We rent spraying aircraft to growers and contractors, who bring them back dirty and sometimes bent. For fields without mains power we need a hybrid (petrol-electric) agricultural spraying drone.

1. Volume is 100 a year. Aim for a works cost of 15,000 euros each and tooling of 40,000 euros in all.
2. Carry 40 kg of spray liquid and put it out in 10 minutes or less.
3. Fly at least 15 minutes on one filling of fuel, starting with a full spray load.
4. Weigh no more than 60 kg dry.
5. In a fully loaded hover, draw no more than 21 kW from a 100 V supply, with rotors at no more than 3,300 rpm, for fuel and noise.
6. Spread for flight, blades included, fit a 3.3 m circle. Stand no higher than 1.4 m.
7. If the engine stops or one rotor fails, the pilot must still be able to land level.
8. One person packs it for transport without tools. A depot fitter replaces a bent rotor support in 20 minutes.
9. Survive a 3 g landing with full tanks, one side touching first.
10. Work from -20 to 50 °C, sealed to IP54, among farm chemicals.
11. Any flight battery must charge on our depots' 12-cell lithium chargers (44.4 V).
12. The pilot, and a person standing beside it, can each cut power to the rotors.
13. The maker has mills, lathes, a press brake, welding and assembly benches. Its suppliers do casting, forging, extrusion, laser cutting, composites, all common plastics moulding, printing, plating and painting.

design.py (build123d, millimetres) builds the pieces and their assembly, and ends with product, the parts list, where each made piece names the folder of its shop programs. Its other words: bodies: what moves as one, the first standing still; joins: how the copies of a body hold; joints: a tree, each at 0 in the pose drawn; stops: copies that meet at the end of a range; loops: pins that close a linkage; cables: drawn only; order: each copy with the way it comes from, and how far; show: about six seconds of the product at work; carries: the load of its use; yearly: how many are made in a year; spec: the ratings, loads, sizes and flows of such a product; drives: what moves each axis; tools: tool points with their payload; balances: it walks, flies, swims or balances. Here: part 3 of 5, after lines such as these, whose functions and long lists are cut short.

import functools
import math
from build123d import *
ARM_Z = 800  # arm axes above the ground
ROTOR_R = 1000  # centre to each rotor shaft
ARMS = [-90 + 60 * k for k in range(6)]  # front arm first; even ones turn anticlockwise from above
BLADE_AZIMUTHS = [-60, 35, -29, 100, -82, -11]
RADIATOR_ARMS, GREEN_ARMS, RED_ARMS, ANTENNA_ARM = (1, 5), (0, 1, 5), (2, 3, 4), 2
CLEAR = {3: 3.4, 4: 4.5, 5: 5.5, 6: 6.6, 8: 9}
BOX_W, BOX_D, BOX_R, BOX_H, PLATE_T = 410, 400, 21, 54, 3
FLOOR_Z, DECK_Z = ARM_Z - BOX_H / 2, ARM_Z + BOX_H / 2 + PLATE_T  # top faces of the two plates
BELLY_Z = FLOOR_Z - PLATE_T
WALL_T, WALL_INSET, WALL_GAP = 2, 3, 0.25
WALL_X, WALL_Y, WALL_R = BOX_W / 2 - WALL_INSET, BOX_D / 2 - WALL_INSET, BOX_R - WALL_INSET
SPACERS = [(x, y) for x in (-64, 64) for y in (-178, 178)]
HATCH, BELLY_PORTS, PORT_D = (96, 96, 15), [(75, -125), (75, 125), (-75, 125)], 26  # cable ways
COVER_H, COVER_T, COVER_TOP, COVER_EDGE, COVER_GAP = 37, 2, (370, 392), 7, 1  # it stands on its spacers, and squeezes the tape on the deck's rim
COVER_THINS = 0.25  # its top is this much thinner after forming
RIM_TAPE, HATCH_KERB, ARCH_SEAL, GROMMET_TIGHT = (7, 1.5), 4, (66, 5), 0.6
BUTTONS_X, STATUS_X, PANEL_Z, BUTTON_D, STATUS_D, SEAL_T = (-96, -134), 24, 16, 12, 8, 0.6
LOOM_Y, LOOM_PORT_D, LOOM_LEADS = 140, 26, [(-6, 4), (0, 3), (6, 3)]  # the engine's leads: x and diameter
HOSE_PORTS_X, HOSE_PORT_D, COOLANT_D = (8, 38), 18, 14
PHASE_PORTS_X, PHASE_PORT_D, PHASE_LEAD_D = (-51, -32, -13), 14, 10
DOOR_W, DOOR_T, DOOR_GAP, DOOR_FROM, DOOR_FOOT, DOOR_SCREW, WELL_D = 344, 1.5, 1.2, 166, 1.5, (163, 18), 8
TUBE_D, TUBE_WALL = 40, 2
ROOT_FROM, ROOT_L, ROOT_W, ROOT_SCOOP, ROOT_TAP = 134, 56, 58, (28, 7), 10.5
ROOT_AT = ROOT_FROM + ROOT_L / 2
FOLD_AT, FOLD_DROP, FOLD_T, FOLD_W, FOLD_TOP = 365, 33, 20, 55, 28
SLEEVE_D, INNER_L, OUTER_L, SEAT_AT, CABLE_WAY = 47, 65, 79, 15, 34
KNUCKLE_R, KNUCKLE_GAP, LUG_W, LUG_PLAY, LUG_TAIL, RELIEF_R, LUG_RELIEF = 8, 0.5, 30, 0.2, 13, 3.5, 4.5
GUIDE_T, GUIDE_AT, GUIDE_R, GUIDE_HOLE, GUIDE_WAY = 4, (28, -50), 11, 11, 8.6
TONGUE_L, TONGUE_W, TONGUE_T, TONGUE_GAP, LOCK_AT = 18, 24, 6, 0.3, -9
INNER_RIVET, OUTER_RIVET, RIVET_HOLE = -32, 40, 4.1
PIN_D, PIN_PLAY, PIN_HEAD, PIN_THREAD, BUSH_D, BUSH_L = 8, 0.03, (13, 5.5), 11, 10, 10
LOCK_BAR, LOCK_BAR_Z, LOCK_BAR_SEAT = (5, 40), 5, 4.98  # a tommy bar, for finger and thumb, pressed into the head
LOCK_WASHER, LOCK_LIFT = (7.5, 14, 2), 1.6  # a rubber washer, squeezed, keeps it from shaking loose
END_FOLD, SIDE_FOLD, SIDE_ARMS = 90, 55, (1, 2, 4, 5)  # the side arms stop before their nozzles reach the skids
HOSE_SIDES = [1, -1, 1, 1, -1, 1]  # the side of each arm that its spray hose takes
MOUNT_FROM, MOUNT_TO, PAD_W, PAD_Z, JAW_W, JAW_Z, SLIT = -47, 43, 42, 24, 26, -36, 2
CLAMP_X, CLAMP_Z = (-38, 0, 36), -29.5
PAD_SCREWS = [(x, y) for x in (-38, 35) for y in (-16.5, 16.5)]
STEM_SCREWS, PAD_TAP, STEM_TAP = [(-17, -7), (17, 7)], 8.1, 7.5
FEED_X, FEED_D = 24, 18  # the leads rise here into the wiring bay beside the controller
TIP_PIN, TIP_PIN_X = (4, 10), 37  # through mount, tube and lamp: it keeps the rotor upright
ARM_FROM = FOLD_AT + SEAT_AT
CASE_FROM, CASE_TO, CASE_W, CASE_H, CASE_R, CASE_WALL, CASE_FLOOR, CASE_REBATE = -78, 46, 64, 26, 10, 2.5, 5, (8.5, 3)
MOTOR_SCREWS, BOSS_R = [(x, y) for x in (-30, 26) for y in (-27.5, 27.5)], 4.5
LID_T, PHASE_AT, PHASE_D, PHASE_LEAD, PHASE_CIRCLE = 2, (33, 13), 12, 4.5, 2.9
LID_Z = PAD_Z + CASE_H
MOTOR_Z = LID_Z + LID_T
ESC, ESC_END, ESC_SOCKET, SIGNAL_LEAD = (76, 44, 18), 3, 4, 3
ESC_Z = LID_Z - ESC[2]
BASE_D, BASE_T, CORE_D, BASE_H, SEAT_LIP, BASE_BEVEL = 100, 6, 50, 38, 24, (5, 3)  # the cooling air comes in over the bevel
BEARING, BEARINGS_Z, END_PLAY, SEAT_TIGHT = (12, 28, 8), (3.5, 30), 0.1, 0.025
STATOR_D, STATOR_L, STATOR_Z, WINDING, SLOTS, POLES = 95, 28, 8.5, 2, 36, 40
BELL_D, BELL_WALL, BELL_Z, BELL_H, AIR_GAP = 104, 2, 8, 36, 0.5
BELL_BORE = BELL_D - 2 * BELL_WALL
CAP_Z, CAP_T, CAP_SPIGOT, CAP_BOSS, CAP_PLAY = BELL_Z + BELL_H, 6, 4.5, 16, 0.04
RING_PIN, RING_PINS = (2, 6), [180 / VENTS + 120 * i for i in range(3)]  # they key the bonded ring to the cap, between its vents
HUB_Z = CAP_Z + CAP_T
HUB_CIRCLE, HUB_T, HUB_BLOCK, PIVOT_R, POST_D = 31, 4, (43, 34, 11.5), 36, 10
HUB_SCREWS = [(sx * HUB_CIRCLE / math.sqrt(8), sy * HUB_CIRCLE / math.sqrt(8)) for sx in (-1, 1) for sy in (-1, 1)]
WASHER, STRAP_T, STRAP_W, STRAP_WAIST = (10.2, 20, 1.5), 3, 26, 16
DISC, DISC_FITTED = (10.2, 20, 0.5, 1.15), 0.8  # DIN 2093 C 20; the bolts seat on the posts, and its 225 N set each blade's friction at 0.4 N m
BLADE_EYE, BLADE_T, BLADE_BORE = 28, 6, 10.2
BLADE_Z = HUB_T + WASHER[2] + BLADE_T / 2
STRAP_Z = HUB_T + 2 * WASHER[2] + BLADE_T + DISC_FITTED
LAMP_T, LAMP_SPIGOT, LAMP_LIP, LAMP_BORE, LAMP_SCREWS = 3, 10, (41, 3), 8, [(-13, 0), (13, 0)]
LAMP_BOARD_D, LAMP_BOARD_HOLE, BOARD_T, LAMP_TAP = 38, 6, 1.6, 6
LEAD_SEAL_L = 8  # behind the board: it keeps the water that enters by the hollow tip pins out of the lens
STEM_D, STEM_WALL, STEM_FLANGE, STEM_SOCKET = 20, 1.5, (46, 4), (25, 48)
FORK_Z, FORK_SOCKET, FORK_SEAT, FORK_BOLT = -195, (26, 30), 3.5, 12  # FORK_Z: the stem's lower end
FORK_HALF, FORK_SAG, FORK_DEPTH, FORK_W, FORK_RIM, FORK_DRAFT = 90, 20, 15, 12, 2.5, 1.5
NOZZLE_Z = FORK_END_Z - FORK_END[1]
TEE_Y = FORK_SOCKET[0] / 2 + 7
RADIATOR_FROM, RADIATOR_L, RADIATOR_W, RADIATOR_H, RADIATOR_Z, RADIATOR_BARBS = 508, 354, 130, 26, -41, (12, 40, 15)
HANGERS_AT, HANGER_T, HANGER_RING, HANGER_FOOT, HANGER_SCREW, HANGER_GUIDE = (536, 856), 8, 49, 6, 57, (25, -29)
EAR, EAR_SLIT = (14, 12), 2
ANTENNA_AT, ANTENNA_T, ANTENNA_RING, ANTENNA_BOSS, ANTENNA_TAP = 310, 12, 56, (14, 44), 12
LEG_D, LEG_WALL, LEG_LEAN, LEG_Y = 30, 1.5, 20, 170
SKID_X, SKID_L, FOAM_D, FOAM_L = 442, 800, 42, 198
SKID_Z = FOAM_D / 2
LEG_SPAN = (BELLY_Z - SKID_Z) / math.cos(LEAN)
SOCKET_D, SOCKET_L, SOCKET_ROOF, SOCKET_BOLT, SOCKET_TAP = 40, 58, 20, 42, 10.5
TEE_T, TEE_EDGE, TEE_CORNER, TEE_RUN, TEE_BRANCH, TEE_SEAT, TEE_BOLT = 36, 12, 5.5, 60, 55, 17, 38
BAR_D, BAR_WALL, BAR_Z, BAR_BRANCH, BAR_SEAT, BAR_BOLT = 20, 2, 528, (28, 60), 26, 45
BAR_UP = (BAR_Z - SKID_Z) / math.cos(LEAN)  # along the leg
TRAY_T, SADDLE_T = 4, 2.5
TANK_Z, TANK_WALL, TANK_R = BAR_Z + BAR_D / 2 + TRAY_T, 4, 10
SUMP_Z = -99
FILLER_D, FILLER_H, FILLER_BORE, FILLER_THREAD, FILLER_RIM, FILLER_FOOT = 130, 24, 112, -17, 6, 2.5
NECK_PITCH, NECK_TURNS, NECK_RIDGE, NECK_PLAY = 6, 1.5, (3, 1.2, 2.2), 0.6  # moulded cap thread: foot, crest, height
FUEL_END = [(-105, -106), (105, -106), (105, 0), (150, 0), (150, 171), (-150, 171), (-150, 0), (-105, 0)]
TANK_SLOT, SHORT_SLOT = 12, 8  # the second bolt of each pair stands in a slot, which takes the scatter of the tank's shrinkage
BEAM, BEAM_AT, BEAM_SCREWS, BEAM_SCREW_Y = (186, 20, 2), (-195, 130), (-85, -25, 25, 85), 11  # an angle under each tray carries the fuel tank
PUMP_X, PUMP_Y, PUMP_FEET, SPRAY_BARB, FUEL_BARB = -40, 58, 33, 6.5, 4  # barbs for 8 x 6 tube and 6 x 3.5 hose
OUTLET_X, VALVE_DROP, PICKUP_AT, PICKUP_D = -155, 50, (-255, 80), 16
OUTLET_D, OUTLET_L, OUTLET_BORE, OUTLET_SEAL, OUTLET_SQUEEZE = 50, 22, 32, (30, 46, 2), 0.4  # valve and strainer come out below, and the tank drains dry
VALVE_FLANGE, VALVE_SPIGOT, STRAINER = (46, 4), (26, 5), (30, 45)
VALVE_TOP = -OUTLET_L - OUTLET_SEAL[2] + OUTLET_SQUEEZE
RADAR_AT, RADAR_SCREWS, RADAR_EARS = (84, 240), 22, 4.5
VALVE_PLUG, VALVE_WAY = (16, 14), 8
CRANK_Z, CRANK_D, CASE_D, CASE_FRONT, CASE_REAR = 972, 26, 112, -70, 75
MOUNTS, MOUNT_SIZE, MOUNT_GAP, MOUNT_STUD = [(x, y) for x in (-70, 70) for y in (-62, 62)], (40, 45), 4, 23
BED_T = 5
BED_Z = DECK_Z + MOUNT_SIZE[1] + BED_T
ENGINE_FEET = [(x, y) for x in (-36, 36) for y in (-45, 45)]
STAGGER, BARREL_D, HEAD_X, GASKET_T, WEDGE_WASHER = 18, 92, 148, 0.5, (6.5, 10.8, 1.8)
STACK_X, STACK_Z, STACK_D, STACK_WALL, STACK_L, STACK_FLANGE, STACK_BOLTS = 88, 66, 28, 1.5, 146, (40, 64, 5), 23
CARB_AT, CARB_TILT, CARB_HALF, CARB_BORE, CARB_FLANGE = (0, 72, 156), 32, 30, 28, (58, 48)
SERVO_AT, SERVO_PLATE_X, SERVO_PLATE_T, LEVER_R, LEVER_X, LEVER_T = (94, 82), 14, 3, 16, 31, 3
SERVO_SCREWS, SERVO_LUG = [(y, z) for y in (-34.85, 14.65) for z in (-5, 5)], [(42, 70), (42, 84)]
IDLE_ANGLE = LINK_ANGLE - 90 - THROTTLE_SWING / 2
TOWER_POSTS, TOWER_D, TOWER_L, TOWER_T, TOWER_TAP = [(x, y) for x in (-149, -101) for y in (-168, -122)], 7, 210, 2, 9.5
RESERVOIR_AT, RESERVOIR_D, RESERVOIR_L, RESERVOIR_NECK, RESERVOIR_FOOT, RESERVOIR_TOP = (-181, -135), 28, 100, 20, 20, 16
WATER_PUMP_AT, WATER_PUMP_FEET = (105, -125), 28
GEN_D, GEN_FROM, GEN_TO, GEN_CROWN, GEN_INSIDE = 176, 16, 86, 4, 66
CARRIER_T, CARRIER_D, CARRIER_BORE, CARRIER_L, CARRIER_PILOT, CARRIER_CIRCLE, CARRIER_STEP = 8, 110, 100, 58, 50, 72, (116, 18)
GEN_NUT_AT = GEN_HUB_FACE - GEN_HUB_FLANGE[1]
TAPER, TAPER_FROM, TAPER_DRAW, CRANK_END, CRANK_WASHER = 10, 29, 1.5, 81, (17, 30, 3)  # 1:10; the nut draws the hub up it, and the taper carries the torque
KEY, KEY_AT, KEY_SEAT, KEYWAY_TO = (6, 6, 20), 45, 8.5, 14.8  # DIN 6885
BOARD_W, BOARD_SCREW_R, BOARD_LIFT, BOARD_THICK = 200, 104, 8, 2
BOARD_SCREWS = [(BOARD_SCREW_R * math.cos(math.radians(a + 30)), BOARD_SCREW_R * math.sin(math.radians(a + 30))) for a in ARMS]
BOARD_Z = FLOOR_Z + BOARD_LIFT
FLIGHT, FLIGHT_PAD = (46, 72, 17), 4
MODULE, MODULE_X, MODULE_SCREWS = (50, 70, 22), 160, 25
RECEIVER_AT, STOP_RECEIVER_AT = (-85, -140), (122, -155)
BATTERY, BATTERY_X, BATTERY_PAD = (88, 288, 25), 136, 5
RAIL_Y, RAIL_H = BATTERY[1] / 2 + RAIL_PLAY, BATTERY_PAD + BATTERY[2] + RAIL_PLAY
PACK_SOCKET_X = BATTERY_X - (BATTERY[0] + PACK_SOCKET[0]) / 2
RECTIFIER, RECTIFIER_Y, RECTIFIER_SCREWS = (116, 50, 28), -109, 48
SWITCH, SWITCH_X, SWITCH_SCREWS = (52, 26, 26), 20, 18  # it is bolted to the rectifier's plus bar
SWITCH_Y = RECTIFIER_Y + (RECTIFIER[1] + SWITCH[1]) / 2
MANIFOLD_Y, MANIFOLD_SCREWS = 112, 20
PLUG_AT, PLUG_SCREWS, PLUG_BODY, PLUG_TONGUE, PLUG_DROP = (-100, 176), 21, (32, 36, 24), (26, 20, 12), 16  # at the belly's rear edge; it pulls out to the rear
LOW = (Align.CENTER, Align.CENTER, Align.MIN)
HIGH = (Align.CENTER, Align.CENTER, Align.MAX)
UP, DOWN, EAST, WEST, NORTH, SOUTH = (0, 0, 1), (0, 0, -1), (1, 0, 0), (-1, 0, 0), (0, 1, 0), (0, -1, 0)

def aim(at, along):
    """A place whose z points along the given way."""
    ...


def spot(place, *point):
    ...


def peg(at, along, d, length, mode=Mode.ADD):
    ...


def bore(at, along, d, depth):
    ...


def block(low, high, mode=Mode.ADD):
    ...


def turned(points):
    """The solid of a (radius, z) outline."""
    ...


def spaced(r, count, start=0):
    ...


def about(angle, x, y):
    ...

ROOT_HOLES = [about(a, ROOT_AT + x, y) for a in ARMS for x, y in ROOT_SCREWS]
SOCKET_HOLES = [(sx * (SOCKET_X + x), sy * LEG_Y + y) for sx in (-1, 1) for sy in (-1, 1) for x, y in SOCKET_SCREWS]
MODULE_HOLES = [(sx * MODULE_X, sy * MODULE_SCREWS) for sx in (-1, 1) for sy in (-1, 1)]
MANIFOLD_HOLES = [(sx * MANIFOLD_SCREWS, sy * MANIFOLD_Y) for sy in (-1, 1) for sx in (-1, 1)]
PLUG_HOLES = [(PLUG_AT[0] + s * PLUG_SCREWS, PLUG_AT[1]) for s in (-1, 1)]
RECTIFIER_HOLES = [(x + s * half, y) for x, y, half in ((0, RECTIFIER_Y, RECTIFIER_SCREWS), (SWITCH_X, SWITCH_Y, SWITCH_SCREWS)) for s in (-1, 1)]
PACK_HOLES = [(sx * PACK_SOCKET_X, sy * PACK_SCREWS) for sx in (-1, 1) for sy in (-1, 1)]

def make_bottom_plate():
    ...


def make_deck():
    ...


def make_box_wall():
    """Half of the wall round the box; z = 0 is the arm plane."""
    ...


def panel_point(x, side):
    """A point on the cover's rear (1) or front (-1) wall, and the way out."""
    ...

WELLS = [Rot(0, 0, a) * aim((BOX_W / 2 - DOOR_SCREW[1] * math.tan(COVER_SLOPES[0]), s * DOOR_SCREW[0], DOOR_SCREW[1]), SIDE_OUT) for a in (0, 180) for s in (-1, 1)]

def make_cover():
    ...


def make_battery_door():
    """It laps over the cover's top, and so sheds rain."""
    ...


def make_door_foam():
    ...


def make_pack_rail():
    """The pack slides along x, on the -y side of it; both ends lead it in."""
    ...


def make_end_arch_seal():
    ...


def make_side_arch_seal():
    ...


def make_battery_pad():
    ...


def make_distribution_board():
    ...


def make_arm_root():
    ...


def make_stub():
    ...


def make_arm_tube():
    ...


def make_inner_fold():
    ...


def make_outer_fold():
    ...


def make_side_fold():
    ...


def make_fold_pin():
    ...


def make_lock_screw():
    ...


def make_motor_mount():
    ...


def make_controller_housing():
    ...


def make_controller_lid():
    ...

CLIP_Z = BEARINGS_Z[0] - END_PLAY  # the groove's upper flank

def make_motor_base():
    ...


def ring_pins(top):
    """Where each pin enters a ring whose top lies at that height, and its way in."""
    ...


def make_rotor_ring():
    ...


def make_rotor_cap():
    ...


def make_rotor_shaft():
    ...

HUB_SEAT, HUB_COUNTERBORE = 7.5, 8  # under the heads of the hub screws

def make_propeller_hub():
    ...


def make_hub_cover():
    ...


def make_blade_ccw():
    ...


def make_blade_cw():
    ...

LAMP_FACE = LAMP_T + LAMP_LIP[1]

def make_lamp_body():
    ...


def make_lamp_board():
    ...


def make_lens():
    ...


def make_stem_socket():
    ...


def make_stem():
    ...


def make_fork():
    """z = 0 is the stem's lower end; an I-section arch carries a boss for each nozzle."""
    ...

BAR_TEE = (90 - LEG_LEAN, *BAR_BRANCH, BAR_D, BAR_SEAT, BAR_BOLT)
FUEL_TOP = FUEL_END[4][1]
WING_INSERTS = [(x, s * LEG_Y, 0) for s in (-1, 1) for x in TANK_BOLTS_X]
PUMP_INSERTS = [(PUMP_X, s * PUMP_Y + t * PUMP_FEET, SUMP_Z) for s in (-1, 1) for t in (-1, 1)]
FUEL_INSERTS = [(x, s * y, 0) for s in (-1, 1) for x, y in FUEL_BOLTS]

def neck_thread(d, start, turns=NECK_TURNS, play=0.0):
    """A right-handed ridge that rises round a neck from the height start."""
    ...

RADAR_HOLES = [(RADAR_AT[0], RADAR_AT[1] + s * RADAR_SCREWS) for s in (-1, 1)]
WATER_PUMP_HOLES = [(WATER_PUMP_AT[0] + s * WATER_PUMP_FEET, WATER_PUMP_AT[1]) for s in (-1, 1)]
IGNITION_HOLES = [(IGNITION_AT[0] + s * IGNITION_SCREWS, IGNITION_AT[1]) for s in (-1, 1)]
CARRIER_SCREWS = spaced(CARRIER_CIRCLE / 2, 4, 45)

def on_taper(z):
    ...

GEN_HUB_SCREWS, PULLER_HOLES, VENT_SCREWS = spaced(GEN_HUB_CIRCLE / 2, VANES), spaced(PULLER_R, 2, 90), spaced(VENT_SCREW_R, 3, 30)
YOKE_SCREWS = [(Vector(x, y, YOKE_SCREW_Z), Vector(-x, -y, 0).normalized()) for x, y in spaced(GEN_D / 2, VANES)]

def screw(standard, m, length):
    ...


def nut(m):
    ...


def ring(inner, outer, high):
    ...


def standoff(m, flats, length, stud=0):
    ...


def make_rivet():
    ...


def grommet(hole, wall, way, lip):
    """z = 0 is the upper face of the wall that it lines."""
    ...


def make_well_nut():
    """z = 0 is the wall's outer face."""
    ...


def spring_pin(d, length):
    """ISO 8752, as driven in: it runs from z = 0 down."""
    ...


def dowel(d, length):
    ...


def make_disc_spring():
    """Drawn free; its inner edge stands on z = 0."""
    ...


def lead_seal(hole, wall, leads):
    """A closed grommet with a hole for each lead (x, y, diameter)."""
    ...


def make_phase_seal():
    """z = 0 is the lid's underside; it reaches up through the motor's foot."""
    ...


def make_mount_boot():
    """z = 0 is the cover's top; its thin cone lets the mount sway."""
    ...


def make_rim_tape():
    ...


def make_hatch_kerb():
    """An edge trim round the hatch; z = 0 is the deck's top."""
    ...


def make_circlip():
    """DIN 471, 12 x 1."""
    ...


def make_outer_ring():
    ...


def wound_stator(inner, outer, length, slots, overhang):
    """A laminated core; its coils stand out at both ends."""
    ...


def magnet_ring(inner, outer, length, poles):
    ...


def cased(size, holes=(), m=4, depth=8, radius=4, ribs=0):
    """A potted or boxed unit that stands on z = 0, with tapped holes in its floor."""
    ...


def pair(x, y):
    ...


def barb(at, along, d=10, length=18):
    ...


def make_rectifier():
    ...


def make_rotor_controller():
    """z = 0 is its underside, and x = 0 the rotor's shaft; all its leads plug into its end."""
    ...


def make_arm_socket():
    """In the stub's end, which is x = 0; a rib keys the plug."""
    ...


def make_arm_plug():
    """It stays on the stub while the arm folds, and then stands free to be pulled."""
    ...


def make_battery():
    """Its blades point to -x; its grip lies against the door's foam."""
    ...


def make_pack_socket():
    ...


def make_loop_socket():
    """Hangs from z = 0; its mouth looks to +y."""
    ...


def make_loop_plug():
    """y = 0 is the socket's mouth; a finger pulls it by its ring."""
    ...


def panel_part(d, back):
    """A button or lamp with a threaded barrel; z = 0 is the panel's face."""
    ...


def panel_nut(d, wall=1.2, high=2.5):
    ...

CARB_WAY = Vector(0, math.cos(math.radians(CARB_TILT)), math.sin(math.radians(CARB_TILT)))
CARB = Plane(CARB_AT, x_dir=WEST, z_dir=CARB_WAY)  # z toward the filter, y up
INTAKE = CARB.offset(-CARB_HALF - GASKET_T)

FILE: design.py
CARB_SCREWS, INTAKE_D, INTAKE_BEND, REED_BOX, PLUG_SEAT = pair(22, 16), 44, 60, (31, 77), HEAD_X - 4
FOOT_Z = BED_Z - CRANK_Z
ENGINE_BARBS = {s: [((s * 118, s * (STAGGER - 29), -29), (0, -s, -1)), ((s * 70, s * STAGGER + 32, 22), (s * 0.2, 1, -0.2))] for s in (-1, 1)}
PULSE_BARB, CARB_BARBS = ((-16, 52, 50), (-1, 1, 3)), [(16, 26, z) for z in (6, -10)]  # fuel, and the crankcase pulse that works the carburettor's pump


def make_engine():
    """Liquid-cooled opposed twin, with its reed box and intake."""
    r, flange, port = BARREL_D / 2, INTAKE, STACK_Z - GASKET_T
    barrel = turned([(0, 30), (r - 9, 30), (r - 9, 50), (r + 1, 50), (r + 1, 58), (r - 3, 60), (r, 80), (r, 118), (r + 1.5, 118), (r + 1.5, 124), (r - 1, 124), (r - 5, 138), (r - 16, HEAD_X), (13, HEAD_X), (13, PLUG_SEAT), (0, PLUG_SEAT)])
    knee = flange.origin - CARB_WAY * 22
    centre = knee - CARB.y_dir * INTAKE_BEND
    with BuildPart() as engine:
        peg((0, CASE_FRONT, 0), NORTH, CASE_D, CASE_REAR - CASE_FRONT)
        chamfer(engine.faces().sort_by(Axis.Y)[-1].edges(), 12)
        peg((0, CASE_FRONT, 0), SOUTH, CARRIER_PILOT - 0.04, 5)
        for x, z in spaced(CASE_D / 2, 4, 45):  # bosses of the case bolts
            peg((x, CASE_FRONT + 10, z), NORTH, 15, 115)
        block((-46, -55, FOOT_Z), (46, 55, FOOT_Z + 16))
        block((-22, -55, FOOT_Z), (22, 55, 0))
        barb(*PULSE_BARB, FUEL_BARB, 18)
        block((-REED_BOX[0], -REED_BOX[0], 0), (REED_BOX[0], REED_BOX[0], REED_BOX[1]))
        block((0, REED_BOX[0], 40), (SERVO_PLATE_X, 50, 92))
        with BuildSketch(Plane(knee, z_dir=CARB_WAY)):
            Circle(INTAKE_D / 2)
        revolve(axis=Axis(centre, EAST), revolution_arc=90 - CARB_TILT)
        peg((0, centre.Y - INTAKE_BEND, centre.Z), DOWN, INTAKE_D, 10)
        peg(knee, CARB_WAY, INTAKE_D, 22)
        with BuildSketch(flange):
            RectangleRounded(*CARB_FLANGE, 9)
        extrude(amount=-9)
        bore(flange.origin, -CARB_WAY, CARB_BORE, 20)
        for s in (-1, 1):
            add(aim((0, s * STAGGER, 0), (s, 0, 0)) * barrel)
            with Locations((s * 56, 40, FOOT_Z)):  # ribbed rear feet
                Box(52, 14, 42, align=LOW)
                with Locations((0, 7, 20)), GridLocations(10, 0, 4, 1):
                    Box(4, 10, 17, align=LOW, mode=Mode.SUBTRACT)
            with BuildSketch(Plane.XY.offset(port)):
                with Locations((s * STACK_X, s * STAGGER)):
                    RectangleRounded(STACK_FLANGE[0] + 2, STACK_FLANGE[1] + 2, 15)
            extrude(amount=-50)
            bore((s * STACK_X, s * STAGGER, port), DOWN, STACK_D - 2 * STACK_WALL, 30)
            for t in (-1, 1):
                bore((s * STACK_X, s * STAGGER + t * STACK_BOLTS, port), DOWN, 6, 14)
            bore((s * PLUG_SEAT, s * STAGGER, 0), (-s, 0, 0), 10, 14)
            for at, way in ENGINE_BARBS[s]:
                barb(at, way, length=24)
        bore((0, CASE_FRONT - 5, 0), NORTH, CRANK_D + 0.1, 2 * CASE_D)
        for x, z in CARRIER_SCREWS:
            bore((x, CASE_FRONT, z), NORTH, 6, 15)
        for x, y in ENGINE_FEET:
            bore((x, y, FOOT_Z), UP, 6, 14)
        for x, y in CARB_SCREWS:
            bore(flange.from_local_coords((x, y, 0)), -CARB_WAY, 5, 9)
        for y, z in SERVO_LUG:
            bore((SERVO_PLATE_X, y, z), WEST, 4, 10)
    return engine.part


CRANK_REAR = CASE_FRONT - CASE_REAR - 1


def make_crankshaft():
    """z runs forward from the crankcase."""
    r, neck = CRANK_D / 2, GEN_NUT_AT - TAPER_DRAW
    blank = turned([(0, CRANK_REAR - 31), (r, CRANK_REAR - 31), (r, TAPER_FROM), on_taper(neck), (8, neck), (8, CRANK_END - 1), (7, CRANK_END), (0, CRANK_END)])
    with BuildPart() as crank:
        add(blank)
        with BuildSketch(Plane.YZ.offset(KEY_SEAT)):
            with Locations((0, KEY_AT)):
                SlotOverall(KEY[2] + 0.04, KEY[0], rotation=90)
        extrude(amount=r, mode=Mode.SUBTRACT)
    return crank.part


def make_trigger_wheel():
    with BuildPart() as wheel:
        Cylinder(35, 22, align=HIGH)
        with BuildSketch(Plane.XY.offset(-22)):  # its nut
            RegularPolygon(16, 6, major_radius=False)
        extrude(amount=-7)
        bore((0, 0, 0), DOWN, CRANK_D, 29)
        for x, y in spaced(25, 6):
            bore((x, y, -22), UP, 7, 8)
    return wheel.part


def gasket(size, radius, way, places, m):
    """Lies under z = 0."""
    with BuildPart() as piece:
        with BuildSketch():
            RectangleRounded(*size, radius)
            Circle(way / 2, mode=Mode.SUBTRACT)
            with Locations(*places):
                Circle(CLEAR[m] / 2, mode=Mode.SUBTRACT)
        extrude(amount=-GASKET_T)
    return piece.part


def make_spark_plug():
    return turned([(0, -12), (5, -12), (5, 0), (9, 0), (9, 12), (5.5, 12), (5.5, 40), (0, 40)])


def make_plug_cap():
    with BuildPart() as cap:
        peg((0, 0, 24), UP, 19, 34)
        fillet(cap.faces().sort_by(Axis.Z)[-1].edges(), 5)
        bore((0, 0, 24), UP, 10.7, 16)
    return cap.part


def make_carburettor():
    """The throttle spindle lies along x."""
    with BuildPart() as carb:
        peg((0, 0, -CARB_HALF), UP, 36, 2 * CARB_HALF + 6)
        with BuildSketch(Plane.XY.offset(-CARB_HALF)):
            RectangleRounded(*CARB_FLANGE, 9)
        extrude(amount=6)
        for s, high in ((1, 34), (-1, 36)):  # pump cover above, metering chamber below
            with BuildSketch(Plane.XZ.offset(-s * high)):
                with Locations((0, -2)):
                    RectangleRounded(32, 38, 7)
            extrude(amount=s * high)
        peg((0, 34, -2), NORTH, 26, 4)
        for at in CARB_BARBS:
            barb(at, EAST, FUEL_BARB, 12)
        with Locations((0, -36, -2)):  # primer bulb
            Sphere(9)
        peg((16, 0, 13), EAST, 5, 6)  # choke, with its lever
        block((20, -14, 10), (22, 3, 16))
        for z in (-10, 6):  # mixture needles
            peg((-16, 24, z), WEST, 5, 14)
        peg((-LEVER_X + 1, 0, 0), EAST, 12, 2 * LEVER_X - 2)
        bore((0, 0, -CARB_HALF), UP, CARB_BORE, 3 * CARB_HALF)
        bore((-LEVER_X, 0, 0), EAST, 6.06, 2 * LEVER_X)
        for x, y in CARB_SCREWS:
            bore((x, y, -CARB_HALF), UP, CLEAR[5], 6)
    return carb.part


def lever():
    """A lever along x on the axis z; z = 0 is its outer face."""
    with BuildPart() as piece:
        with BuildSketch():
            Circle(6)
            with Locations((LEVER_R / 2, 0)):
                SlotCenterToCenter(LEVER_R, 8)
            with Locations((LEVER_R, 0)):
                Circle(1.5, mode=Mode.SUBTRACT)
        extrude(amount=-LEVER_T)
    return piece.part


def make_throttle():
    arm, middle = lever(), -LEVER_X - LEVER_T
    with BuildPart() as throttle:
        add(arm)
        peg((0, 0, 0), DOWN, 6, 2 * LEVER_X + LEVER_T)
        peg((0, 0, middle - LEVER_X + 0.8), DOWN, 10, 2)
        way = Vector(*about(CARB_TILT + 10 - IDLE_ANGLE, 1, 0))
        peg(Vector(0, 0, middle) - way / 2, way, CARB_BORE - 0.8, 1)  # the butterfly, nearly shut
    return throttle.part


def make_air_filter():
    blank = turned([(18, 0), (22, 0), (22, 3), (23, 3), (23, 12), (22, 12), (22, 17), (32, 18), (32, 24), (24, 80), (24, 84), (22, 86), (0, 86), (0, 80), (18, 80)])
    with BuildPart() as cleaner:
        add(blank)
        with BuildSketch(Plane.XY.offset(25)):  # pleats
            with PolarLocations(29, 24):
                Rectangle(13, 2.5)
        extrude(amount=54, mode=Mode.SUBTRACT)
    return cleaner.part


def make_servo():
    """A standard servo; z = 0 is under its ears, on the output's axis."""
    with BuildPart() as servo:
        block((-30.3, -10, -26.7), (10.1, 10, 10))
        with BuildSketch():
            with Locations((-10.1, 0)):
                RectangleRounded(54.5, 20, 1.6)
            with Locations(*SERVO_SCREWS):
                Circle(1.8, mode=Mode.SUBTRACT)
        extrude(amount=2.5)
        peg((0, 0, 10), UP, 13, 1.6)
        bore((0, 0, 11.6), DOWN, 6, 6)
    return servo.part


def make_servo_horn():
    arm = lever()
    with BuildPart() as horn:
        add(arm)
        peg((0, 0, 0), DOWN, 5.9, LEVER_X + LEVER_T - SERVO_PLATE_X - SERVO_PLATE_T - 5.7)
    return horn.part


def make_reservoir():
    """z = 0 is under the tower plate."""
    r, neck = RESERVOIR_D / 2, RESERVOIR_NECK / 2
    foot = -RESERVOIR_L
    return turned([(neck - 2, foot - 8), (neck, foot - 8), (neck, foot), (r, foot), (r, 0), (neck, 0), (neck, RESERVOIR_TOP), (neck - 2, RESERVOIR_TOP), (neck - 2, -2), (r - 2, -2), (r - 2, foot + 2), (neck - 2, foot + 2)])


def make_reservoir_foot():
    with BuildPart() as foot:
        Cylinder(RESERVOIR_D / 2 + 1, RESERVOIR_FOOT, align=HIGH)
        barb((0, 0, -RESERVOIR_FOOT), DOWN)
        barb((0, 12, 6 - RESERVOIR_FOOT), NORTH)
        bore((0, 0, 0), DOWN, RESERVOIR_NECK, 9)
    return foot.part


def screw_cap(thread, d, depth, top, ribs, boss=0):
    """z = 0 is the seat inside the cap."""
    with BuildPart() as cap:
        peg((0, 0, -depth), UP, d, depth + top)
        chamfer(cap.faces().sort_by(Axis.Z)[-1].edges(), top / 2)
        with Locations((0, 0, -depth)), PolarLocations(d / 2, ribs):
            Box(d / 25, d / 20, depth, align=LOW)
        if boss:
            peg((0, 0, top), UP, boss, 6)
        bore((0, 0, 0), DOWN, thread, depth)
    return cap.part


def make_reservoir_cap():
    """z = 0 seats on the neck's end."""
    blank = screw_cap(RESERVOIR_NECK, 28, 9, 4, 8)
    with BuildPart() as cap:
        add(blank)
        peg((0, 0, 1), UP, 46, 3)
    return cap.part


def tank_cap(neck, start, *sizes):
    """Its groove runs from the mouth to just past the end of the neck's ridge."""
    blank, groove = screw_cap(neck + 2 * NECK_PLAY, *sizes), neck_thread(neck, start, 0.5, NECK_PLAY)
    with BuildPart() as cap:
        add(blank)
        for k in range(-2, 4):
            add(groove.moved(Pos(0, 0, k * NECK_PITCH / 2) * Rot(0, 0, 180 * k)), mode=Mode.SUBTRACT)
    return cap.part


def make_water_pump():
    with BuildPart() as pump:
        block((-WATER_PUMP_FEET - 6, -12, 0), (WATER_PUMP_FEET + 6, 12, 7))
        peg((0, 28, 26), SOUTH, 43, 52)
        peg((0, -24, 26), SOUTH, 50, 24)
        fillet(pump.faces().sort_by(Axis.Y)[0].edges(), 7)
        peg((0, -48, 20), SOUTH, 22, 20)
        peg((0, -58, 20), WEST, 17, 42)
        barb((-42, -58, 20), WEST)
        barb((18, -34, 36), EAST, length=22)
        for x, y in pair(WATER_PUMP_FEET, 0):
            bore((x, y, 0), UP, 4, 7)
    return pump.part


RADIATOR_HOLES = [(x - RADIATOR_FROM, s * HANGER_SCREW) for x in HANGERS_AT for s in (-1, 1)]


def make_radiator():
    """z = 0 is its top; headers at both ends, flat tubes and fins between."""
    with BuildPart() as radiator:
        block((0, -RADIATOR_W / 2, -RADIATOR_H), (RADIATOR_L, RADIATOR_W / 2, 0))
        chamfer(radiator.edges().filter_by(Axis.Z), 3)
        for z in (0, -RADIATOR_H):
            with Locations((RADIATOR_L / 2 + 11, 0, z)):
                Box(RADIATOR_L - 54, RADIATOR_W - 8, 6, mode=Mode.SUBTRACT)
        with BuildSketch():
            with Locations((RADIATOR_L / 2 + 11, 0)), GridLocations(12, 17, 25, 7):
                Rectangle(9, 12)
        extrude(amount=-RADIATOR_H, mode=Mode.SUBTRACT)
        for s in (-1, 1):
            x, y, z = RADIATOR_BARBS
            peg((x, s * y, 0), UP, 13, z + 7)
            barb((x, s * y, z), WEST, length=24)
            for x in (9, RADIATOR_L - 9):  # heads of the side plates' screws
                for z in (-6, 6 - RADIATOR_H):
                    peg((x, s * RADIATOR_W / 2, z), (0, s, 0), 6, 1.5)
        for x, y in RADIATOR_HOLES:
            bore((x, y, 0), DOWN, 4, 8)
    return radiator.part


def make_antenna():
    return turned([(0, -10), (3, -10), (3, 0), (6, 0), (6, 10), (3.5, 14), (3.5, 62), (12, 72), (23, 74), (27, 76), (27, 83), (22, 86), (0, 87)])


def make_nozzle_body():
    """z = 0 seats under the fork; the anti-drip valve points to +x."""
    with BuildPart() as body:
        peg((0, 0, 0), UP, 12, 24)
        peg((0, 0, 24), UP, SPRAY_BARB, 11)
        peg((0, 0, 0), DOWN, 21, 27)
        peg((0, 0, -27), DOWN, 18, 11)
        for x, d, length in ((0, 17, 16), (16, 24, 13), (29, 13, 8)):
            peg((x, 0, -15), EAST, d, length)
        bore((0, 0, 35), DOWN, 4.5, 73)
    return body.part


def make_nozzle_cap():
    """z = 0 seats on the body's end."""
    blank = turned([(9, 9), (13, 9), (13.5, 0), (12, -9), (7, -14), (6, -20), (1, -20), (3, 0), (9, 0)])
    with BuildPart() as cap:
        add(blank)
        with Locations((0, 0, 1)), PolarLocations(13, 6):
            Box(3, 3, 14)
    return cap.part


TEE_UP = 11


def make_spray_tee():
    """The origin lies on the screw that holds it."""
    with BuildPart() as fitting:
        peg((-19, 0, TEE_UP), EAST, 13, 38)
        peg((0, 0, TEE_UP), UP, 12.5, 20)
        block((-5, -7, -5), (5, -3, TEE_UP))
        bore((-19, 0, TEE_UP), EAST, 8, 38)
        bore((0, 0, TEE_UP), UP, 7.9, 20)
        bore((0, -7, 0), NORTH, CLEAR[3], 5)
    return fitting.part


def make_manifold():
    """Hangs from z = 0; one inlet, three outlets."""
    with BuildPart() as manifold:
        Box(2 * MANIFOLD_SCREWS + 12, 20, 24, align=HIGH)
        bore((-40, 0, -16), EAST, 8, 80)
        bore((0, -20, -16), NORTH, 7.9, 40)
        for x, y in pair(MANIFOLD_SCREWS, 0):
            bore((x, y, 0), DOWN, 4, 9)
    return manifold.part


def make_spray_pump():
    """Hangs from z = 0; the diaphragm head is at -x."""
    with BuildPart() as pump:
        Box(30, 2 * PUMP_FEET + 14, 3, align=HIGH)
        block((-12, -12, -16), (40, 12, -1))
        peg((-6, 0, -35), EAST, 50, 80)
        with BuildSketch(Plane.YZ.offset(-6)):
            with Locations((0, -35)):
                RectangleRounded(54, 54, 10)
        extrude(amount=-36)
        barb((-42, 0, -VALVE_DROP), WEST, SPRAY_BARB, 13)
        barb((-25, 0, -62), DOWN, SPRAY_BARB, 12)
        with BuildSketch(), Locations(*pair(0, PUMP_FEET)):
            SlotOverall(SHORT_SLOT, CLEAR[5], rotation=90)
        extrude(amount=-3, mode=Mode.SUBTRACT)
    return pump.part

def make_outlet_valve():
    """z = 0 is the sump's floor; its flange lies under the neck."""
    with BuildPart() as valve:
        peg((0, 0, VALVE_TOP), UP, *VALVE_SPIGOT)
        peg((0, 0, VALVE_TOP), DOWN, *VALVE_FLANGE)
        peg((0, 0, VALVE_TOP), DOWN, 19, VALVE_DROP + VALVE_TOP)
        peg((-13, 0, -VALVE_DROP), EAST, 25, 31)
        peg((0, 0, -VALVE_DROP), NORTH, 13, 17)
        bore((0, 0, 0), DOWN, VALVE_WAY, VALVE_DROP)
        bore((0, 0, -VALVE_DROP), EAST, VALVE_WAY, 18)
        bore((18, 0, -VALVE_DROP), WEST, 16, 8.5)
        bore((0, -VALVE_PLUG[1] / 2 - 0.05, -VALVE_DROP), NORTH, VALVE_PLUG[0] + 0.1, VALVE_PLUG[1] + 0.1)
        bore((0, 17, -VALVE_DROP), SOUTH, 6.1, 11)
    return valve.part


def make_valve_handle():
    """With its plug, whose angled port stands open."""
    with BuildPart() as handle:
        peg((0, -VALVE_PLUG[1] / 2, 0), NORTH, *VALVE_PLUG)
        peg((0, 0, 0), NORTH, 6, 20)
        Sphere(VALVE_WAY / 2 + 0.5, mode=Mode.SUBTRACT)
        for port in (UP, EAST):
            bore((0, 0, 0), port, VALVE_WAY, VALVE_PLUG[0])
        with BuildSketch(Plane.XZ.offset(-17.1)):
            with Locations((-33, 0)):
                SlotCenterToCenter(66, 15)
        extrude(amount=-6)
    return handle.part


def make_outlet_nut():
    """z = 0 is the neck's end; its lip draws the valve's flange up."""
    room = VALVE_FLANGE[1] - VALVE_TOP - OUTLET_L
    blank = tank_cap(OUTLET_D, FILLER_THREAD, 61, 19, room + 3, 16)
    with BuildPart() as union:
        add(blank)
        bore((0, 0, 0), UP, VALVE_FLANGE[0] + 0.5, room)
        bore((0, 0, 0), UP, VALVE_FLANGE[0] - 10, 2 * room)
    return union.part


def make_strainer():
    """A basket that is pushed onto the valve's spigot."""
    (d, high), inner = STRAINER, (VALVE_SPIGOT[0] - 0.04) / 2
    blank = turned([(inner, 0), (d / 2, 0), (d / 2, high - 1), (d / 2 - 1, high), (0, high), (0, high - 2), (inner, high - 2)])
    with BuildPart() as strainer:
        add(blank)
        with Locations((0, 0, VALVE_SPIGOT[1] + 1)), PolarLocations(d / 2, 10):  # windows for the mesh
            Box(8, 5, high - VALVE_SPIGOT[1] - 5, align=LOW, mode=Mode.SUBTRACT)
    return strainer.part


def make_flow_meter():
    """z = 0 seats on the valve; it parts the flow for the two pumps."""
    with BuildPart() as meter:
        peg((0, 0, 0), DOWN, 16, 8)
        peg((0, 0, 0), UP, 30, 24)
        peg((0, -24, 12), NORTH, 12, 48)
        bore((0, 0, -8), UP, 10, 24)
        bore((0, -24, 12), NORTH, 7.9, 48)
    return meter.part


def make_fuel_pickup():
    deep = FUEL_TOP - FUEL_END[0][1] - 8
    return turned([(1.4, 16), (FUEL_BARB / 2, 16), (FUEL_BARB / 2, 6), (12, 5), (12, 0), (PICKUP_D / 2 + 0.4, 0), (PICKUP_D / 2 + 0.4, -TANK_WALL), (PICKUP_D / 2 + 1.2, -TANK_WALL - 0.5), (PICKUP_D / 2 - 1, -8), (4, -10), (4, 30 - deep), (7, 26 - deep), (7, -deep), (1.4, -deep)])


def make_radar():
    """Hangs from z = 0."""
    with BuildPart() as radar:
        Box(20, 2 * RADAR_SCREWS + 10, RADAR_EARS, align=HIGH)
        with BuildSketch():
            RectangleRounded(64, 2 * RADAR_SCREWS - 10, 6)
        extrude(amount=-15)
        for x, y in pair(0, RADAR_SCREWS):
            bore((x, y, 0), DOWN, CLEAR[4], RADAR_EARS)
    return radar.part


# ================================================================ places
SIX = range(len(ARMS))
PLAIN_ARMS = [k for k in SIX if k not in RADIATOR_ARMS]
END_ARMS = [k for k in SIX if k not in SIDE_ARMS]
ALONG = Plane.YZ.location  # z along the arm, y up
LYING = Rot(0, 90, 0)
FLIPPED = Rot(180, 0, 0)
ARM = [Pos(0, 0, ARM_Z) * Rot(0, 0, a) for a in ARMS]
FOLD = [arm * Pos(FOLD_AT, 0, 0) for arm in ARM]
LOCKS = [fold * Pos(LOCK_AT, 0, FOLD_TOP + TONGUE_T + LOCK_LIFT) for fold in FOLD]
TIP = [arm * Pos(ROTOR_R, 0, 0) for arm in ARM]
MOTOR = [tip * Pos(0, 0, MOTOR_Z) for tip in TIP]
ROTOR = [Pos(motor.position) * Rot(0, 0, a) for motor, a in zip(MOTOR, BLADE_AZIMUTHS)]
HUB = [rotor * Pos(0, 0, HUB_Z) for rotor in ROTOR]
POSTS = [[hub * Rot(0, 0, a) * Pos(PIVOT_R, 0, 0) for a in (0, 180)] for hub in HUB]
RING_PIN_PLACES = [rotor * aim(at, -inward) for rotor in ROTOR for at, inward in ring_pins(CAP_Z)]
SIDE_SEAL_Y = round((WALL_X - WALL_T - ARCH_SEAL[1] / 2) * math.tan(math.radians(30)))
SIDE_SEALS = [Pos(0, math.copysign(SIDE_SEAL_Y, TIP[k].position.Y), ARM_Z) * Rot(0, 0, 0 if TIP[k].position.X > 0 else 180) * Pos(WALL_X - WALL_T - ARCH_SEAL[1], 0, 0) * ALONG for k in SIDE_ARMS]
LAMP = [tip * Pos(MOUNT_TO, 0, 0) * ALONG for tip in TIP]
FORK = [Pos(tip.position) * Pos(0, 0, FORK_Z) * Rot(0, 0, 0 if tip.position.Y < 0 else 180) for tip in TIP]  # all lie across the flight path
NOZZLES = [[fork * Rot(0, 0, a) * Pos(FORK_HALF, 0, NOZZLE_Z) for a in (0, 180)] for fork in FORK]
HANGERS = [ARM[k] * Pos(x - HANGER_T / 2, 0, 0) * ALONG for k in RADIATOR_ARMS for x in HANGERS_AT]
RADIATORS = [ARM[k] * Pos(RADIATOR_FROM, 0, RADIATOR_Z) for k in RADIATOR_ARMS]
ANTENNA = ARM[ANTENNA_ARM] * Pos(ANTENNA_AT - ANTENNA_T / 2, 0, 0) * ALONG
SIDES = [Pos(s * SKID_X, 0, SKID_Z) * Rot(0, 0, 0 if s > 0 else 180) * Rot(0, -LEG_LEAN, 0) for s in (-1, 1)]
LEGS = [Pos(0, y, 0) * side for side in SIDES for y in (-LEG_Y, LEG_Y)]
SKID_TEES = [leg * ALONG for leg in LEGS]
BAR_TEES = [leg * Plane((0, 0, BAR_UP), x_dir=UP, z_dir=SOUTH).location for leg in LEGS]
TANK = Pos(0, 0, TANK_Z)
OUTLET = TANK * Pos(OUTLET_X, 0, SUMP_Z)
BEAMS = [TANK * Pos(BEAM_AT[0], s * BEAM_AT[1], -TRAY_T) * Rot(0, 0, 90 + 90 * s) * FLIPPED for s in (-1, 1)]
PUMPS = [TANK * Pos(PUMP_X, s * PUMP_Y, SUMP_Z) for s in (-1, 1)]
ENGINE = Pos(0, 0, CRANK_Z)
GENERATOR = ENGINE * Pos(0, CASE_FRONT, 0) * Rot(90, 0, 0)
STACKS = [ENGINE * Pos(s * STACK_X, s * STAGGER, STACK_Z) for s in (-1, 1)]
PLUGS = [ENGINE * aim((s * PLUG_SEAT, s * STAGGER, 0), (s, 0, 0)) for s in (-1, 1)]
SERVO_PLATE = ENGINE * Pos(SERVO_PLATE_X, 0, 0) * ALONG
SERVO = SERVO_PLATE * Pos(*SERVO_AT, SERVO_PLATE_T)
LEVERS = [ENGINE * Pos(LEVER_X + LEVER_T, *at) * ALONG * Rot(0, 0, IDLE_ANGLE) for at in (SERVO_AT, CARB_AT[1:])]
LEVER_PINS = [place * Pos(LEVER_R, 0, 0) for place in LEVERS]
TOWER_Z = BED_Z + TOWER_L
RESERVOIR = Pos(*RESERVOIR_AT, TOWER_Z)
WATER_PUMP = Pos(*WATER_PUMP_AT, BED_Z)
COVER = Pos(0, 0, DECK_Z)
PANEL = [COVER * aim(*panel_point(x, 1)) for x in (*BUTTONS_X, STATUS_X)]
HOSE_PORTS, PHASE_PORTS = ([COVER * aim(*panel_point(x, -1)) for x in xs] for xs in (HOSE_PORTS_X, PHASE_PORTS_X))
PACKS = [Rot(0, 0, a) * Pos(BATTERY_X, 0, DECK_Z) for a in (180, 0)]
LOOP_PLUG = Pos(PLUG_AT[0], PLUG_AT[1] + PLUG_BODY[1] / 2, BELLY_Z - PLUG_DROP)
SEATED = 0.85 * SEAL_T  # a head on its squeezed seal
BAR_WAY = Vector(*about(BAR_TEE[0], 1, 0))
GEAR_BOLTS = [  # each crosses a tee; z points to its head
    *[tee_ * Pos(0, y, 0) for y in (0, TEE_BOLT) for tee_ in SKID_TEES],
    *[aim(spot(tee_, *(BAR_WAY * at)), (0, tee_.position.Y, 0)) for at in (BAR_BOLT, 0) for tee_ in BAR_TEES]]
SOCKET_BOLTS = [aim(spot(leg, 0, 0, LEG_SPAN - SOCKET_BOLT), (0, leg.position.Y, 0)) for leg in LEGS]


def down_at(places, z, on=Pos()):
    """Screws that go in from above."""
    return [on * Pos(x, y, z) for x, y in places]


def up_at(places, z, on=Pos()):
    return [on * Pos(x, y, z) * FLIPPED for x, y in places]


def rivets(place, x):
    return [place * aim((x, s * SLEEVE_D / 2, 0), (0, s, 0)) for s in (-1, 1)]


CAP, BUTTON = "ISO4762", "ISO7380"
SCREWS = {  # name: standard, thread, length, places; all stainless, and set with thread lock unless they have a lock nut, a lock washer or a rubber seat
    "Root screw, thread lock": (BUTTON, 5, 12, up_at(ROOT_HOLES, BELLY_Z)),
    "Deck screw, thread lock": (BUTTON, 5, 12, down_at(ROOT_HOLES, DECK_Z)),
    "Socket screw, thread lock": (BUTTON, 5, 12, down_at(SOCKET_HOLES, FLOOR_Z)),
    "Belly screw, thread lock": (BUTTON, 4, 10, up_at(SPACERS + MODULE_HOLES, BELLY_Z)),
    "Floor screw": (BUTTON, 4, 10, down_at(MANIFOLD_HOLES + PLUG_HOLES, FLOOR_Z)),
    "Standoff screw": (BUTTON, 3, 6, up_at(BOARD_SCREWS, BELLY_Z)),
    "Board screw": (BUTTON, 3, 6, down_at(BOARD_SCREWS, BOARD_Z + BOARD_THICK)),
    "Rectifier screw, thread lock": (BUTTON, 4, 10, up_at(RECTIFIER_HOLES, DECK_Z - PLATE_T)),
    "Pack socket screw, thread lock": (BUTTON, 4, 10, up_at(PACK_HOLES, DECK_Z - PLATE_T)),
    "Door screw": (BUTTON, 4, 16, [COVER * well * Pos(0, 0, DOOR_GAP + DOOR_T) for well in WELLS]),
    "Mount screw, thread lock": (BUTTON, 8, 10, up_at(MOUNTS, DECK_Z - PLATE_T)),
    "Cover screw": (BUTTON, 4, 10, down_at(SPACERS, DECK_Z + COVER_H + SEATED)),
    "Gear bolt": (CAP, 4, 45, [bolt * Pos(0, 0, TEE_T / 2) for bolt in GEAR_BOLTS]),
    "Socket bolt": (CAP, 4, 50, [bolt * Pos(0, 0, SOCKET_D / 2) for bolt in SOCKET_BOLTS]),
    "Tank bolt": (CAP, 5, 35, up_at([p[:2] for p in WING_INSERTS], BAR_Z - BAR_D / 2 - SADDLE_T)),
    "Fuel tank screw, thread lock": (BUTTON, 5, 12, up_at([p[:2] for p in FUEL_INSERTS], TANK_Z - TRAY_T)),
    "Pump screw": (BUTTON, 5, 12, up_at([p[:2] for p in PUMP_INSERTS], TANK_Z + SUMP_Z - 3)),
    "Beam screw": (BUTTON, 4, 5, [p for beam in BEAMS for p in down_at([(x, BEAM_SCREW_Y) for x in BEAM_SCREWS], BEAM[2], beam)]),
    "Radar screw": (BUTTON, 4, 8, up_at(RADAR_HOLES, TANK_Z - TRAY_T - RADAR_EARS)),
    "Engine screw, thread lock": (BUTTON, 6, 16, up_at(ENGINE_FEET, BED_Z - BED_T)),
    "Bed screw": (BUTTON, 4, 12, up_at(TOWER_POSTS + WATER_PUMP_HOLES, BED_Z - BED_T)),
    "Tower screw": (BUTTON, 4, 10, down_at(IGNITION_HOLES + TOWER_POSTS, TOWER_Z + TOWER_T)),
    "Stack screw": (CAP, 6, 16, [p for stack in STACKS for p in down_at(pair(0, STACK_BOLTS), STACK_FLANGE[2] + WEDGE_WASHER[2], stack)]),
    "Carburettor screw": (CAP, 5, 14, down_at(CARB_SCREWS, 6 - CARB_HALF, ENGINE * CARB.location)),
    "Servo plate screw": (BUTTON, 4, 10, down_at(SERVO_LUG, SERVO_PLATE_T, SERVO_PLATE)),
    "Servo screw": (BUTTON, 3, 6, down_at(SERVO_SCREWS, 2.5, SERVO)),
    "Carrier screw": (CAP, 6, 20, down_at(CARRIER_SCREWS, CARRIER_T, GENERATOR)),
    "Drum screw": (CAP, 6, 16, up_at(GEN_HUB_SCREWS, GEN_NUT_AT, GENERATOR)),
    "Yoke screw": (BUTTON, 5, 12, [GENERATOR * aim(at, -inward) for at, inward in YOKE_SCREWS]),
    "Vent screw": (BUTTON, 3, 8, down_at(VENT_SCREWS, GEN_TO, GENERATOR)),
    "Antenna screw": (CAP, 4, 14, [ANTENNA * aim((-EAR[0] / 2, -(ANTENNA_RING + EAR[1]) / 2, ANTENNA_T / 2), WEST)]),
    "Hanger screw": (CAP, 4, 14, [h * aim((-EAR[0] / 2, (HANGER_RING + EAR[1]) / 2, HANGER_T / 2), WEST) for h in HANGERS]),
    "Radiator screw": (CAP, 4, 12, [p for r in RADIATORS for p in down_at(RADIATOR_HOLES, HANGER_FOOT, r)]),
    "Clamp screw": (CAP, 4, 25, [tip * aim((x, -JAW_W / 2, CLAMP_Z), SOUTH) for tip in TIP for x in CLAMP_X]),
    "Housing screw": (BUTTON, 4, 12, [p for tip in TIP for p in down_at(PAD_SCREWS, PAD_Z + CASE_FLOOR, tip)]),
    "Motor screw, thread lock": (CAP, 4, 30, [p for tip in TIP for p in up_at(MOTOR_SCREWS, PAD_Z + CASE_REBATE[1], tip)]),
    "Stem screw": (BUTTON, 4, 10, [p for tip in TIP for p in up_at(STEM_SCREWS, JAW_Z - STEM_FLANGE[1], tip)]),
    "Fork bolt": (CAP, 3, 35, [fork * aim((0, TEE_Y - 3, FORK_BOLT), NORTH) for fork in FORK]),
    "Lamp screw": (BUTTON, 3, 6, [p for lamp in LAMP for p in down_at(LAMP_SCREWS, LAMP_FACE + BOARD_T, lamp)]),
    "Hub screw, thread lock": (CAP, 4, 16, [p for hub in HUB for p in down_at(HUB_SCREWS, HUB_SEAT, hub)]),
    "Blade bolt, thread lock": (CAP, 5, 14, [post * Pos(0, 0, STRAP_Z + STRAP_T) for posts in POSTS for post in posts]),
}


def screws(name):
    *size, places = SCREWS[name]
    return copies(screw(*size), places)


def copies(piece, places):
    return [piece.moved(place) for place in places]


def each(frames, *places):
    return [frame * place for frame in frames for place in places]


if __name__ == "__main__":
    lens = make_lens()
    assembly = Compound(children=[
        Pos(0, 0, BELLY_Z) * make_bottom_plate(),  # Bottom plate-1
        Pos(0, 0, DECK_Z - PLATE_T) * make_deck(),  # Deck-1
        *copies(make_box_wall(), [Pos(0, 0, ARM_Z) * Rot(0, 0, a) for a in (0, 180)]),  # Box wall
        *copies(make_end_arch_seal(), [ARM[k] * Pos(WALL_Y - WALL_T - ARCH_SEAL[1], 0, 0) * ALONG for k in END_ARMS]),  # End arch seal
        *copies(make_side_arch_seal(), SIDE_SEALS),  # Side arch seal
        COVER * make_rim_tape(),  # Rim tape-1
        COVER * make_hatch_kerb(),  # Hatch kerb-1
        COVER * make_cover(),  # Cover-1
        *copies(make_mount_boot(), down_at(MOUNTS, DECK_Z + COVER_H - COVER_THINS)),  # Mount boot
        *copies(grommet(HOSE_PORT_D + GROMMET_TIGHT, COVER_T, COOLANT_D, 1), HOSE_PORTS),  # Hose grommet
        *copies(grommet(PHASE_PORT_D + GROMMET_TIGHT, COVER_T, PHASE_LEAD_D, 1), PHASE_PORTS),  # Phase grommet
        COVER * Pos(0, LOOM_Y, COVER_H) * lead_seal(LOOM_PORT_D, COVER_T, [(x, 0, d) for x, d in LOOM_LEADS]),  # Loom grommet-1
        *copies(standoff(4, 7, BOX_H), down_at(SPACERS, FLOOR_Z)),  # Plate spacer
        *copies(standoff(4, 7, COVER_H - COVER_T, 10), down_at(SPACERS, DECK_Z)),  # Cover spacer
        *copies(standoff(3, 5.5, BOARD_LIFT), down_at(BOARD_SCREWS, FLOOR_Z)),  # Board spacer
        Pos(0, 0, BOARD_Z) * make_distribution_board(),  # Distribution board-1
        Pos(0, 0, BOARD_Z + BOARD_THICK) * cased((FLIGHT[0] - 4, FLIGHT[1] - 4, FLIGHT_PAD)),  # Damping pad-1
        Pos(0, 0, BOARD_Z + BOARD_THICK + FLIGHT_PAD) * cased(FLIGHT),  # Flight controller-1
        Pos(-MODULE_X, 0, FLOOR_Z) * cased(MODULE, pair(0, MODULE_SCREWS), ribs=7),  # Power module-1
        Pos(MODULE_X, 0, FLOOR_Z) * cased(MODULE, pair(0, MODULE_SCREWS)),  # Engine controller-1
        Pos(*RECEIVER_AT, FLOOR_Z) * cased((40, 30, 12)),  # Receiver-1
        Pos(*STOP_RECEIVER_AT, FLOOR_Z) * cased((40, 30, 12)),  # Stop receiver-1
        Pos(*PLUG_AT, BELLY_Z) * make_loop_socket(),  # Loop socket-1
        LOOP_PLUG * make_loop_plug(),  # Battery plug-1
        Pos(0, RECTIFIER_Y, DECK_Z) * make_rectifier(),  # Rectifier-1
        Pos(SWITCH_X, SWITCH_Y, DECK_Z) * cased(SWITCH, pair(SWITCH_SCREWS, 0)),  # Main switch-1
        *copies(make_battery_pad(), PACKS),  # Battery pad
        *copies(make_pack_rail(), each(PACKS, *[Rot(0, 0, a) * Pos(0, RAIL_Y, 0) for a in (0, 180)])),  # Pack rail
        *copies(make_battery(), each(PACKS, Pos(0, 0, BATTERY_PAD))),  # Battery
        *copies(make_pack_socket(), each(PACKS, Pos(PACK_SOCKET_X - BATTERY_X, 0, 0))),  # Pack socket
        *copies(make_well_nut(), each([COVER], *WELLS)),  # Well nut
        *copies(make_battery_door(), [COVER * Rot(0, 0, a) for a in (0, 180)]),  # Battery door
        *copies(make_door_foam(), [COVER * Rot(0, 0, a) for a in (0, 180)]),  # Door foam
        *copies(panel_part(BUTTON_D, 22), each(PANEL[:2], Pos(0, 0, SEATED))),  # Stop button
        *copies(ring(BUTTON_D, BUTTON_D + 3, SEAL_T), PANEL[:2]),  # Button seal
        *copies(panel_nut(BUTTON_D), each(PANEL[:2], Pos(0, 0, -COVER_T) * FLIPPED)),  # Button nut
        PANEL[2] * Pos(0, 0, SEATED) * panel_part(STATUS_D, 18),  # Status lamp-1
        PANEL[2] * ring(STATUS_D, STATUS_D + 3, SEAL_T),  # Lamp seal-1
        *copies(ring(4, 8, SEAL_T), down_at(SPACERS, DECK_Z + COVER_H)),  # Cover seal
        *copies(grommet(PORT_D, PLATE_T, PORT_D - 5, 2), down_at(BELLY_PORTS, FLOOR_Z)),  # Belly grommet
        PANEL[2] * Pos(0, 0, -COVER_T) * FLIPPED * panel_nut(STATUS_D),  # Lamp nut-1
        *copies(make_manifold(), down_at(pair(0, MANIFOLD_Y), BELLY_Z)),  # Spray manifold
        *copies(make_arm_root(), each(ARM, Pos(ROOT_AT, 0, 0))),  # Arm root
        *copies(make_stub(), each(ARM, Pos(ROOT_FROM, 0, 0) * LYING)),  # Stub tube
        *copies(make_inner_fold(), FOLD),  # Inner fold fitting
        *copies(make_arm_socket(), each(FOLD, Pos(-SEAT_AT, 0, 0))),  # Arm socket
        *copies(make_arm_plug(), FOLD),  # Arm plug
        *copies(make_rivet(), [p for k in SIX for p in rivets(ARM[k], ROOT_AT) + rivets(FOLD[k], INNER_RIVET) + rivets(FOLD[k], OUTER_RIVET)]),  # Tube rivet
        *copies(make_fold_pin(), each(FOLD, aim((0, -FOLD_W / 2, -FOLD_DROP), SOUTH))),  # Fold pin
        *copies(nut(6), each(FOLD, aim((0, FOLD_W / 2, -FOLD_DROP), NORTH))),  # Fold nut
        *copies(make_lock_screw(), LOCKS),  # Lock screw
        *copies(dowel(*LOCK_BAR), each(LOCKS, Pos(-LOCK_BAR[1] / 2, 0, LOCK_BAR_Z) * LYING)),  # Lock bar
        *copies(ring(*LOCK_WASHER), each(FOLD, Pos(LOCK_AT, 0, FOLD_TOP + TONGUE_T))),  # Lock washer
        *copies(grommet(GUIDE_HOLE, GUIDE_T, GUIDE_WAY, 1), [FOLD[k] * aim((-FOLD_T, HOSE_SIDES[k] * GUIDE_AT[0], GUIDE_AT[1]), WEST) for k in SIX]),  # Guide grommet
        *copies(make_outer_fold(), [FOLD[k] for k in END_ARMS]),  # Outer fold fitting
        *copies(make_side_fold(), [FOLD[k] for k in SIDE_ARMS]),  # Side fold fitting
        *copies(ring(PIN_D + 0.02, BUSH_D, BUSH_L), each(FOLD, *[aim((0, s * (LUG_W / 2 - LUG_PLAY), -FOLD_DROP), (0, -s, 0)) for s in (-1, 1)])),  # Fold bush
        *copies(make_arm_tube(), each(ARM, Pos(ARM_FROM, 0, 0) * LYING)),  # Arm tube
        *copies(make_motor_mount(), TIP),  # Motor mount
        *copies(spring_pin(*TIP_PIN), [p for tip in TIP for p in rivets(tip, TIP_PIN_X)]),  # Tip pin
        *copies(make_controller_housing(), each(TIP, Pos(0, 0, PAD_Z))),  # Controller housing
        *copies(grommet(FEED_D, PAD_Z + CASE_FLOOR - TUBE_D / 2 + TUBE_WALL, FEED_D - 3, 0), each(TIP, Pos(FEED_X, 0, PAD_Z + CASE_FLOOR))),  # Feed grommet
        *copies(make_controller_lid(), each(TIP, Pos(0, 0, LID_Z))),  # Controller lid
        *copies(make_rotor_controller(), each(TIP, Pos(0, 0, ESC_Z))),  # Rotor controller
        *copies(make_phase_seal(), each(TIP, Pos(*PHASE_AT, LID_Z))),  # Phase seal
        *copies(make_motor_base(), MOTOR),  # Motor base
        *copies(wound_stator(CORE_D, STATOR_D, STATOR_L, SLOTS, WINDING), each(MOTOR, Pos(0, 0, STATOR_Z))),  # Motor stator
        *copies(make_outer_ring(), each(MOTOR, *[Pos(0, 0, z) for z in BEARINGS_Z])),  # Bearing outer ring
        *copies(ring(BEARING[0], 17.1, BEARING[2]), each(MOTOR, *[Pos(0, 0, z) for z in BEARINGS_Z])),  # Bearing inner ring
        *copies(make_rotor_shaft(), ROTOR),  # Rotor shaft
        *copies(make_circlip(), each(ROTOR, Pos(0, 0, CLIP_Z - 1))),  # Circlip
        *copies(make_rotor_cap(), each(ROTOR, Pos(0, 0, CAP_Z))),  # Rotor cap
        *copies(make_rotor_ring(), each(ROTOR, Pos(0, 0, BELL_Z))),  # Rotor ring
        *copies(spring_pin(*RING_PIN), RING_PIN_PLACES),  # Ring pin
        *copies(magnet_ring(STATOR_D + 2 * AIR_GAP, BELL_BORE, STATOR_L, POLES), each(ROTOR, Pos(0, 0, STATOR_Z))),  # Motor magnets
        *copies(make_propeller_hub(), HUB),  # Propeller hub
        *copies(ring(*WASHER), each(sum(POSTS, []), Pos(0, 0, HUB_T), Pos(0, 0, BLADE_Z + BLADE_T / 2))),  # Blade washer
        *copies(make_disc_spring(), each(sum(POSTS, []), Pos(0, 0, STRAP_Z - DISC_FITTED))),  # Blade spring
        *copies(make_blade_ccw(), each(sum(POSTS[::2], []), Pos(0, 0, BLADE_Z))),  # Blade CCW
        *copies(make_blade_cw(), each(sum(POSTS[1::2], []), Pos(0, 0, BLADE_Z))),  # Blade CW
        *copies(make_hub_cover(), each(HUB, Pos(0, 0, STRAP_Z))),  # Hub cover
        *copies(make_lamp_body(), LAMP),  # Lamp body
        *copies(ring(SIGNAL_LEAD, LAMP_BORE, LEAD_SEAL_L), each(LAMP, Pos(0, 0, LAMP_FACE - LEAD_SEAL_L))),  # Lamp lead seal
        *copies(make_lamp_board(), each(LAMP, Pos(0, 0, LAMP_FACE))),  # Lamp board
        *copies(lens, [LAMP[k] * Pos(0, 0, LAMP_T) for k in GREEN_ARMS]),  # Green lens
        *copies(lens, [LAMP[k] * Pos(0, 0, LAMP_T) for k in RED_ARMS]),  # Red lens
        *copies(make_stem_socket(), each(TIP, Pos(0, 0, JAW_Z) * FLIPPED)),  # Stem socket
        *copies(make_stem(), FORK),  # Stem
        *copies(make_fork(), FORK),  # Nozzle fork
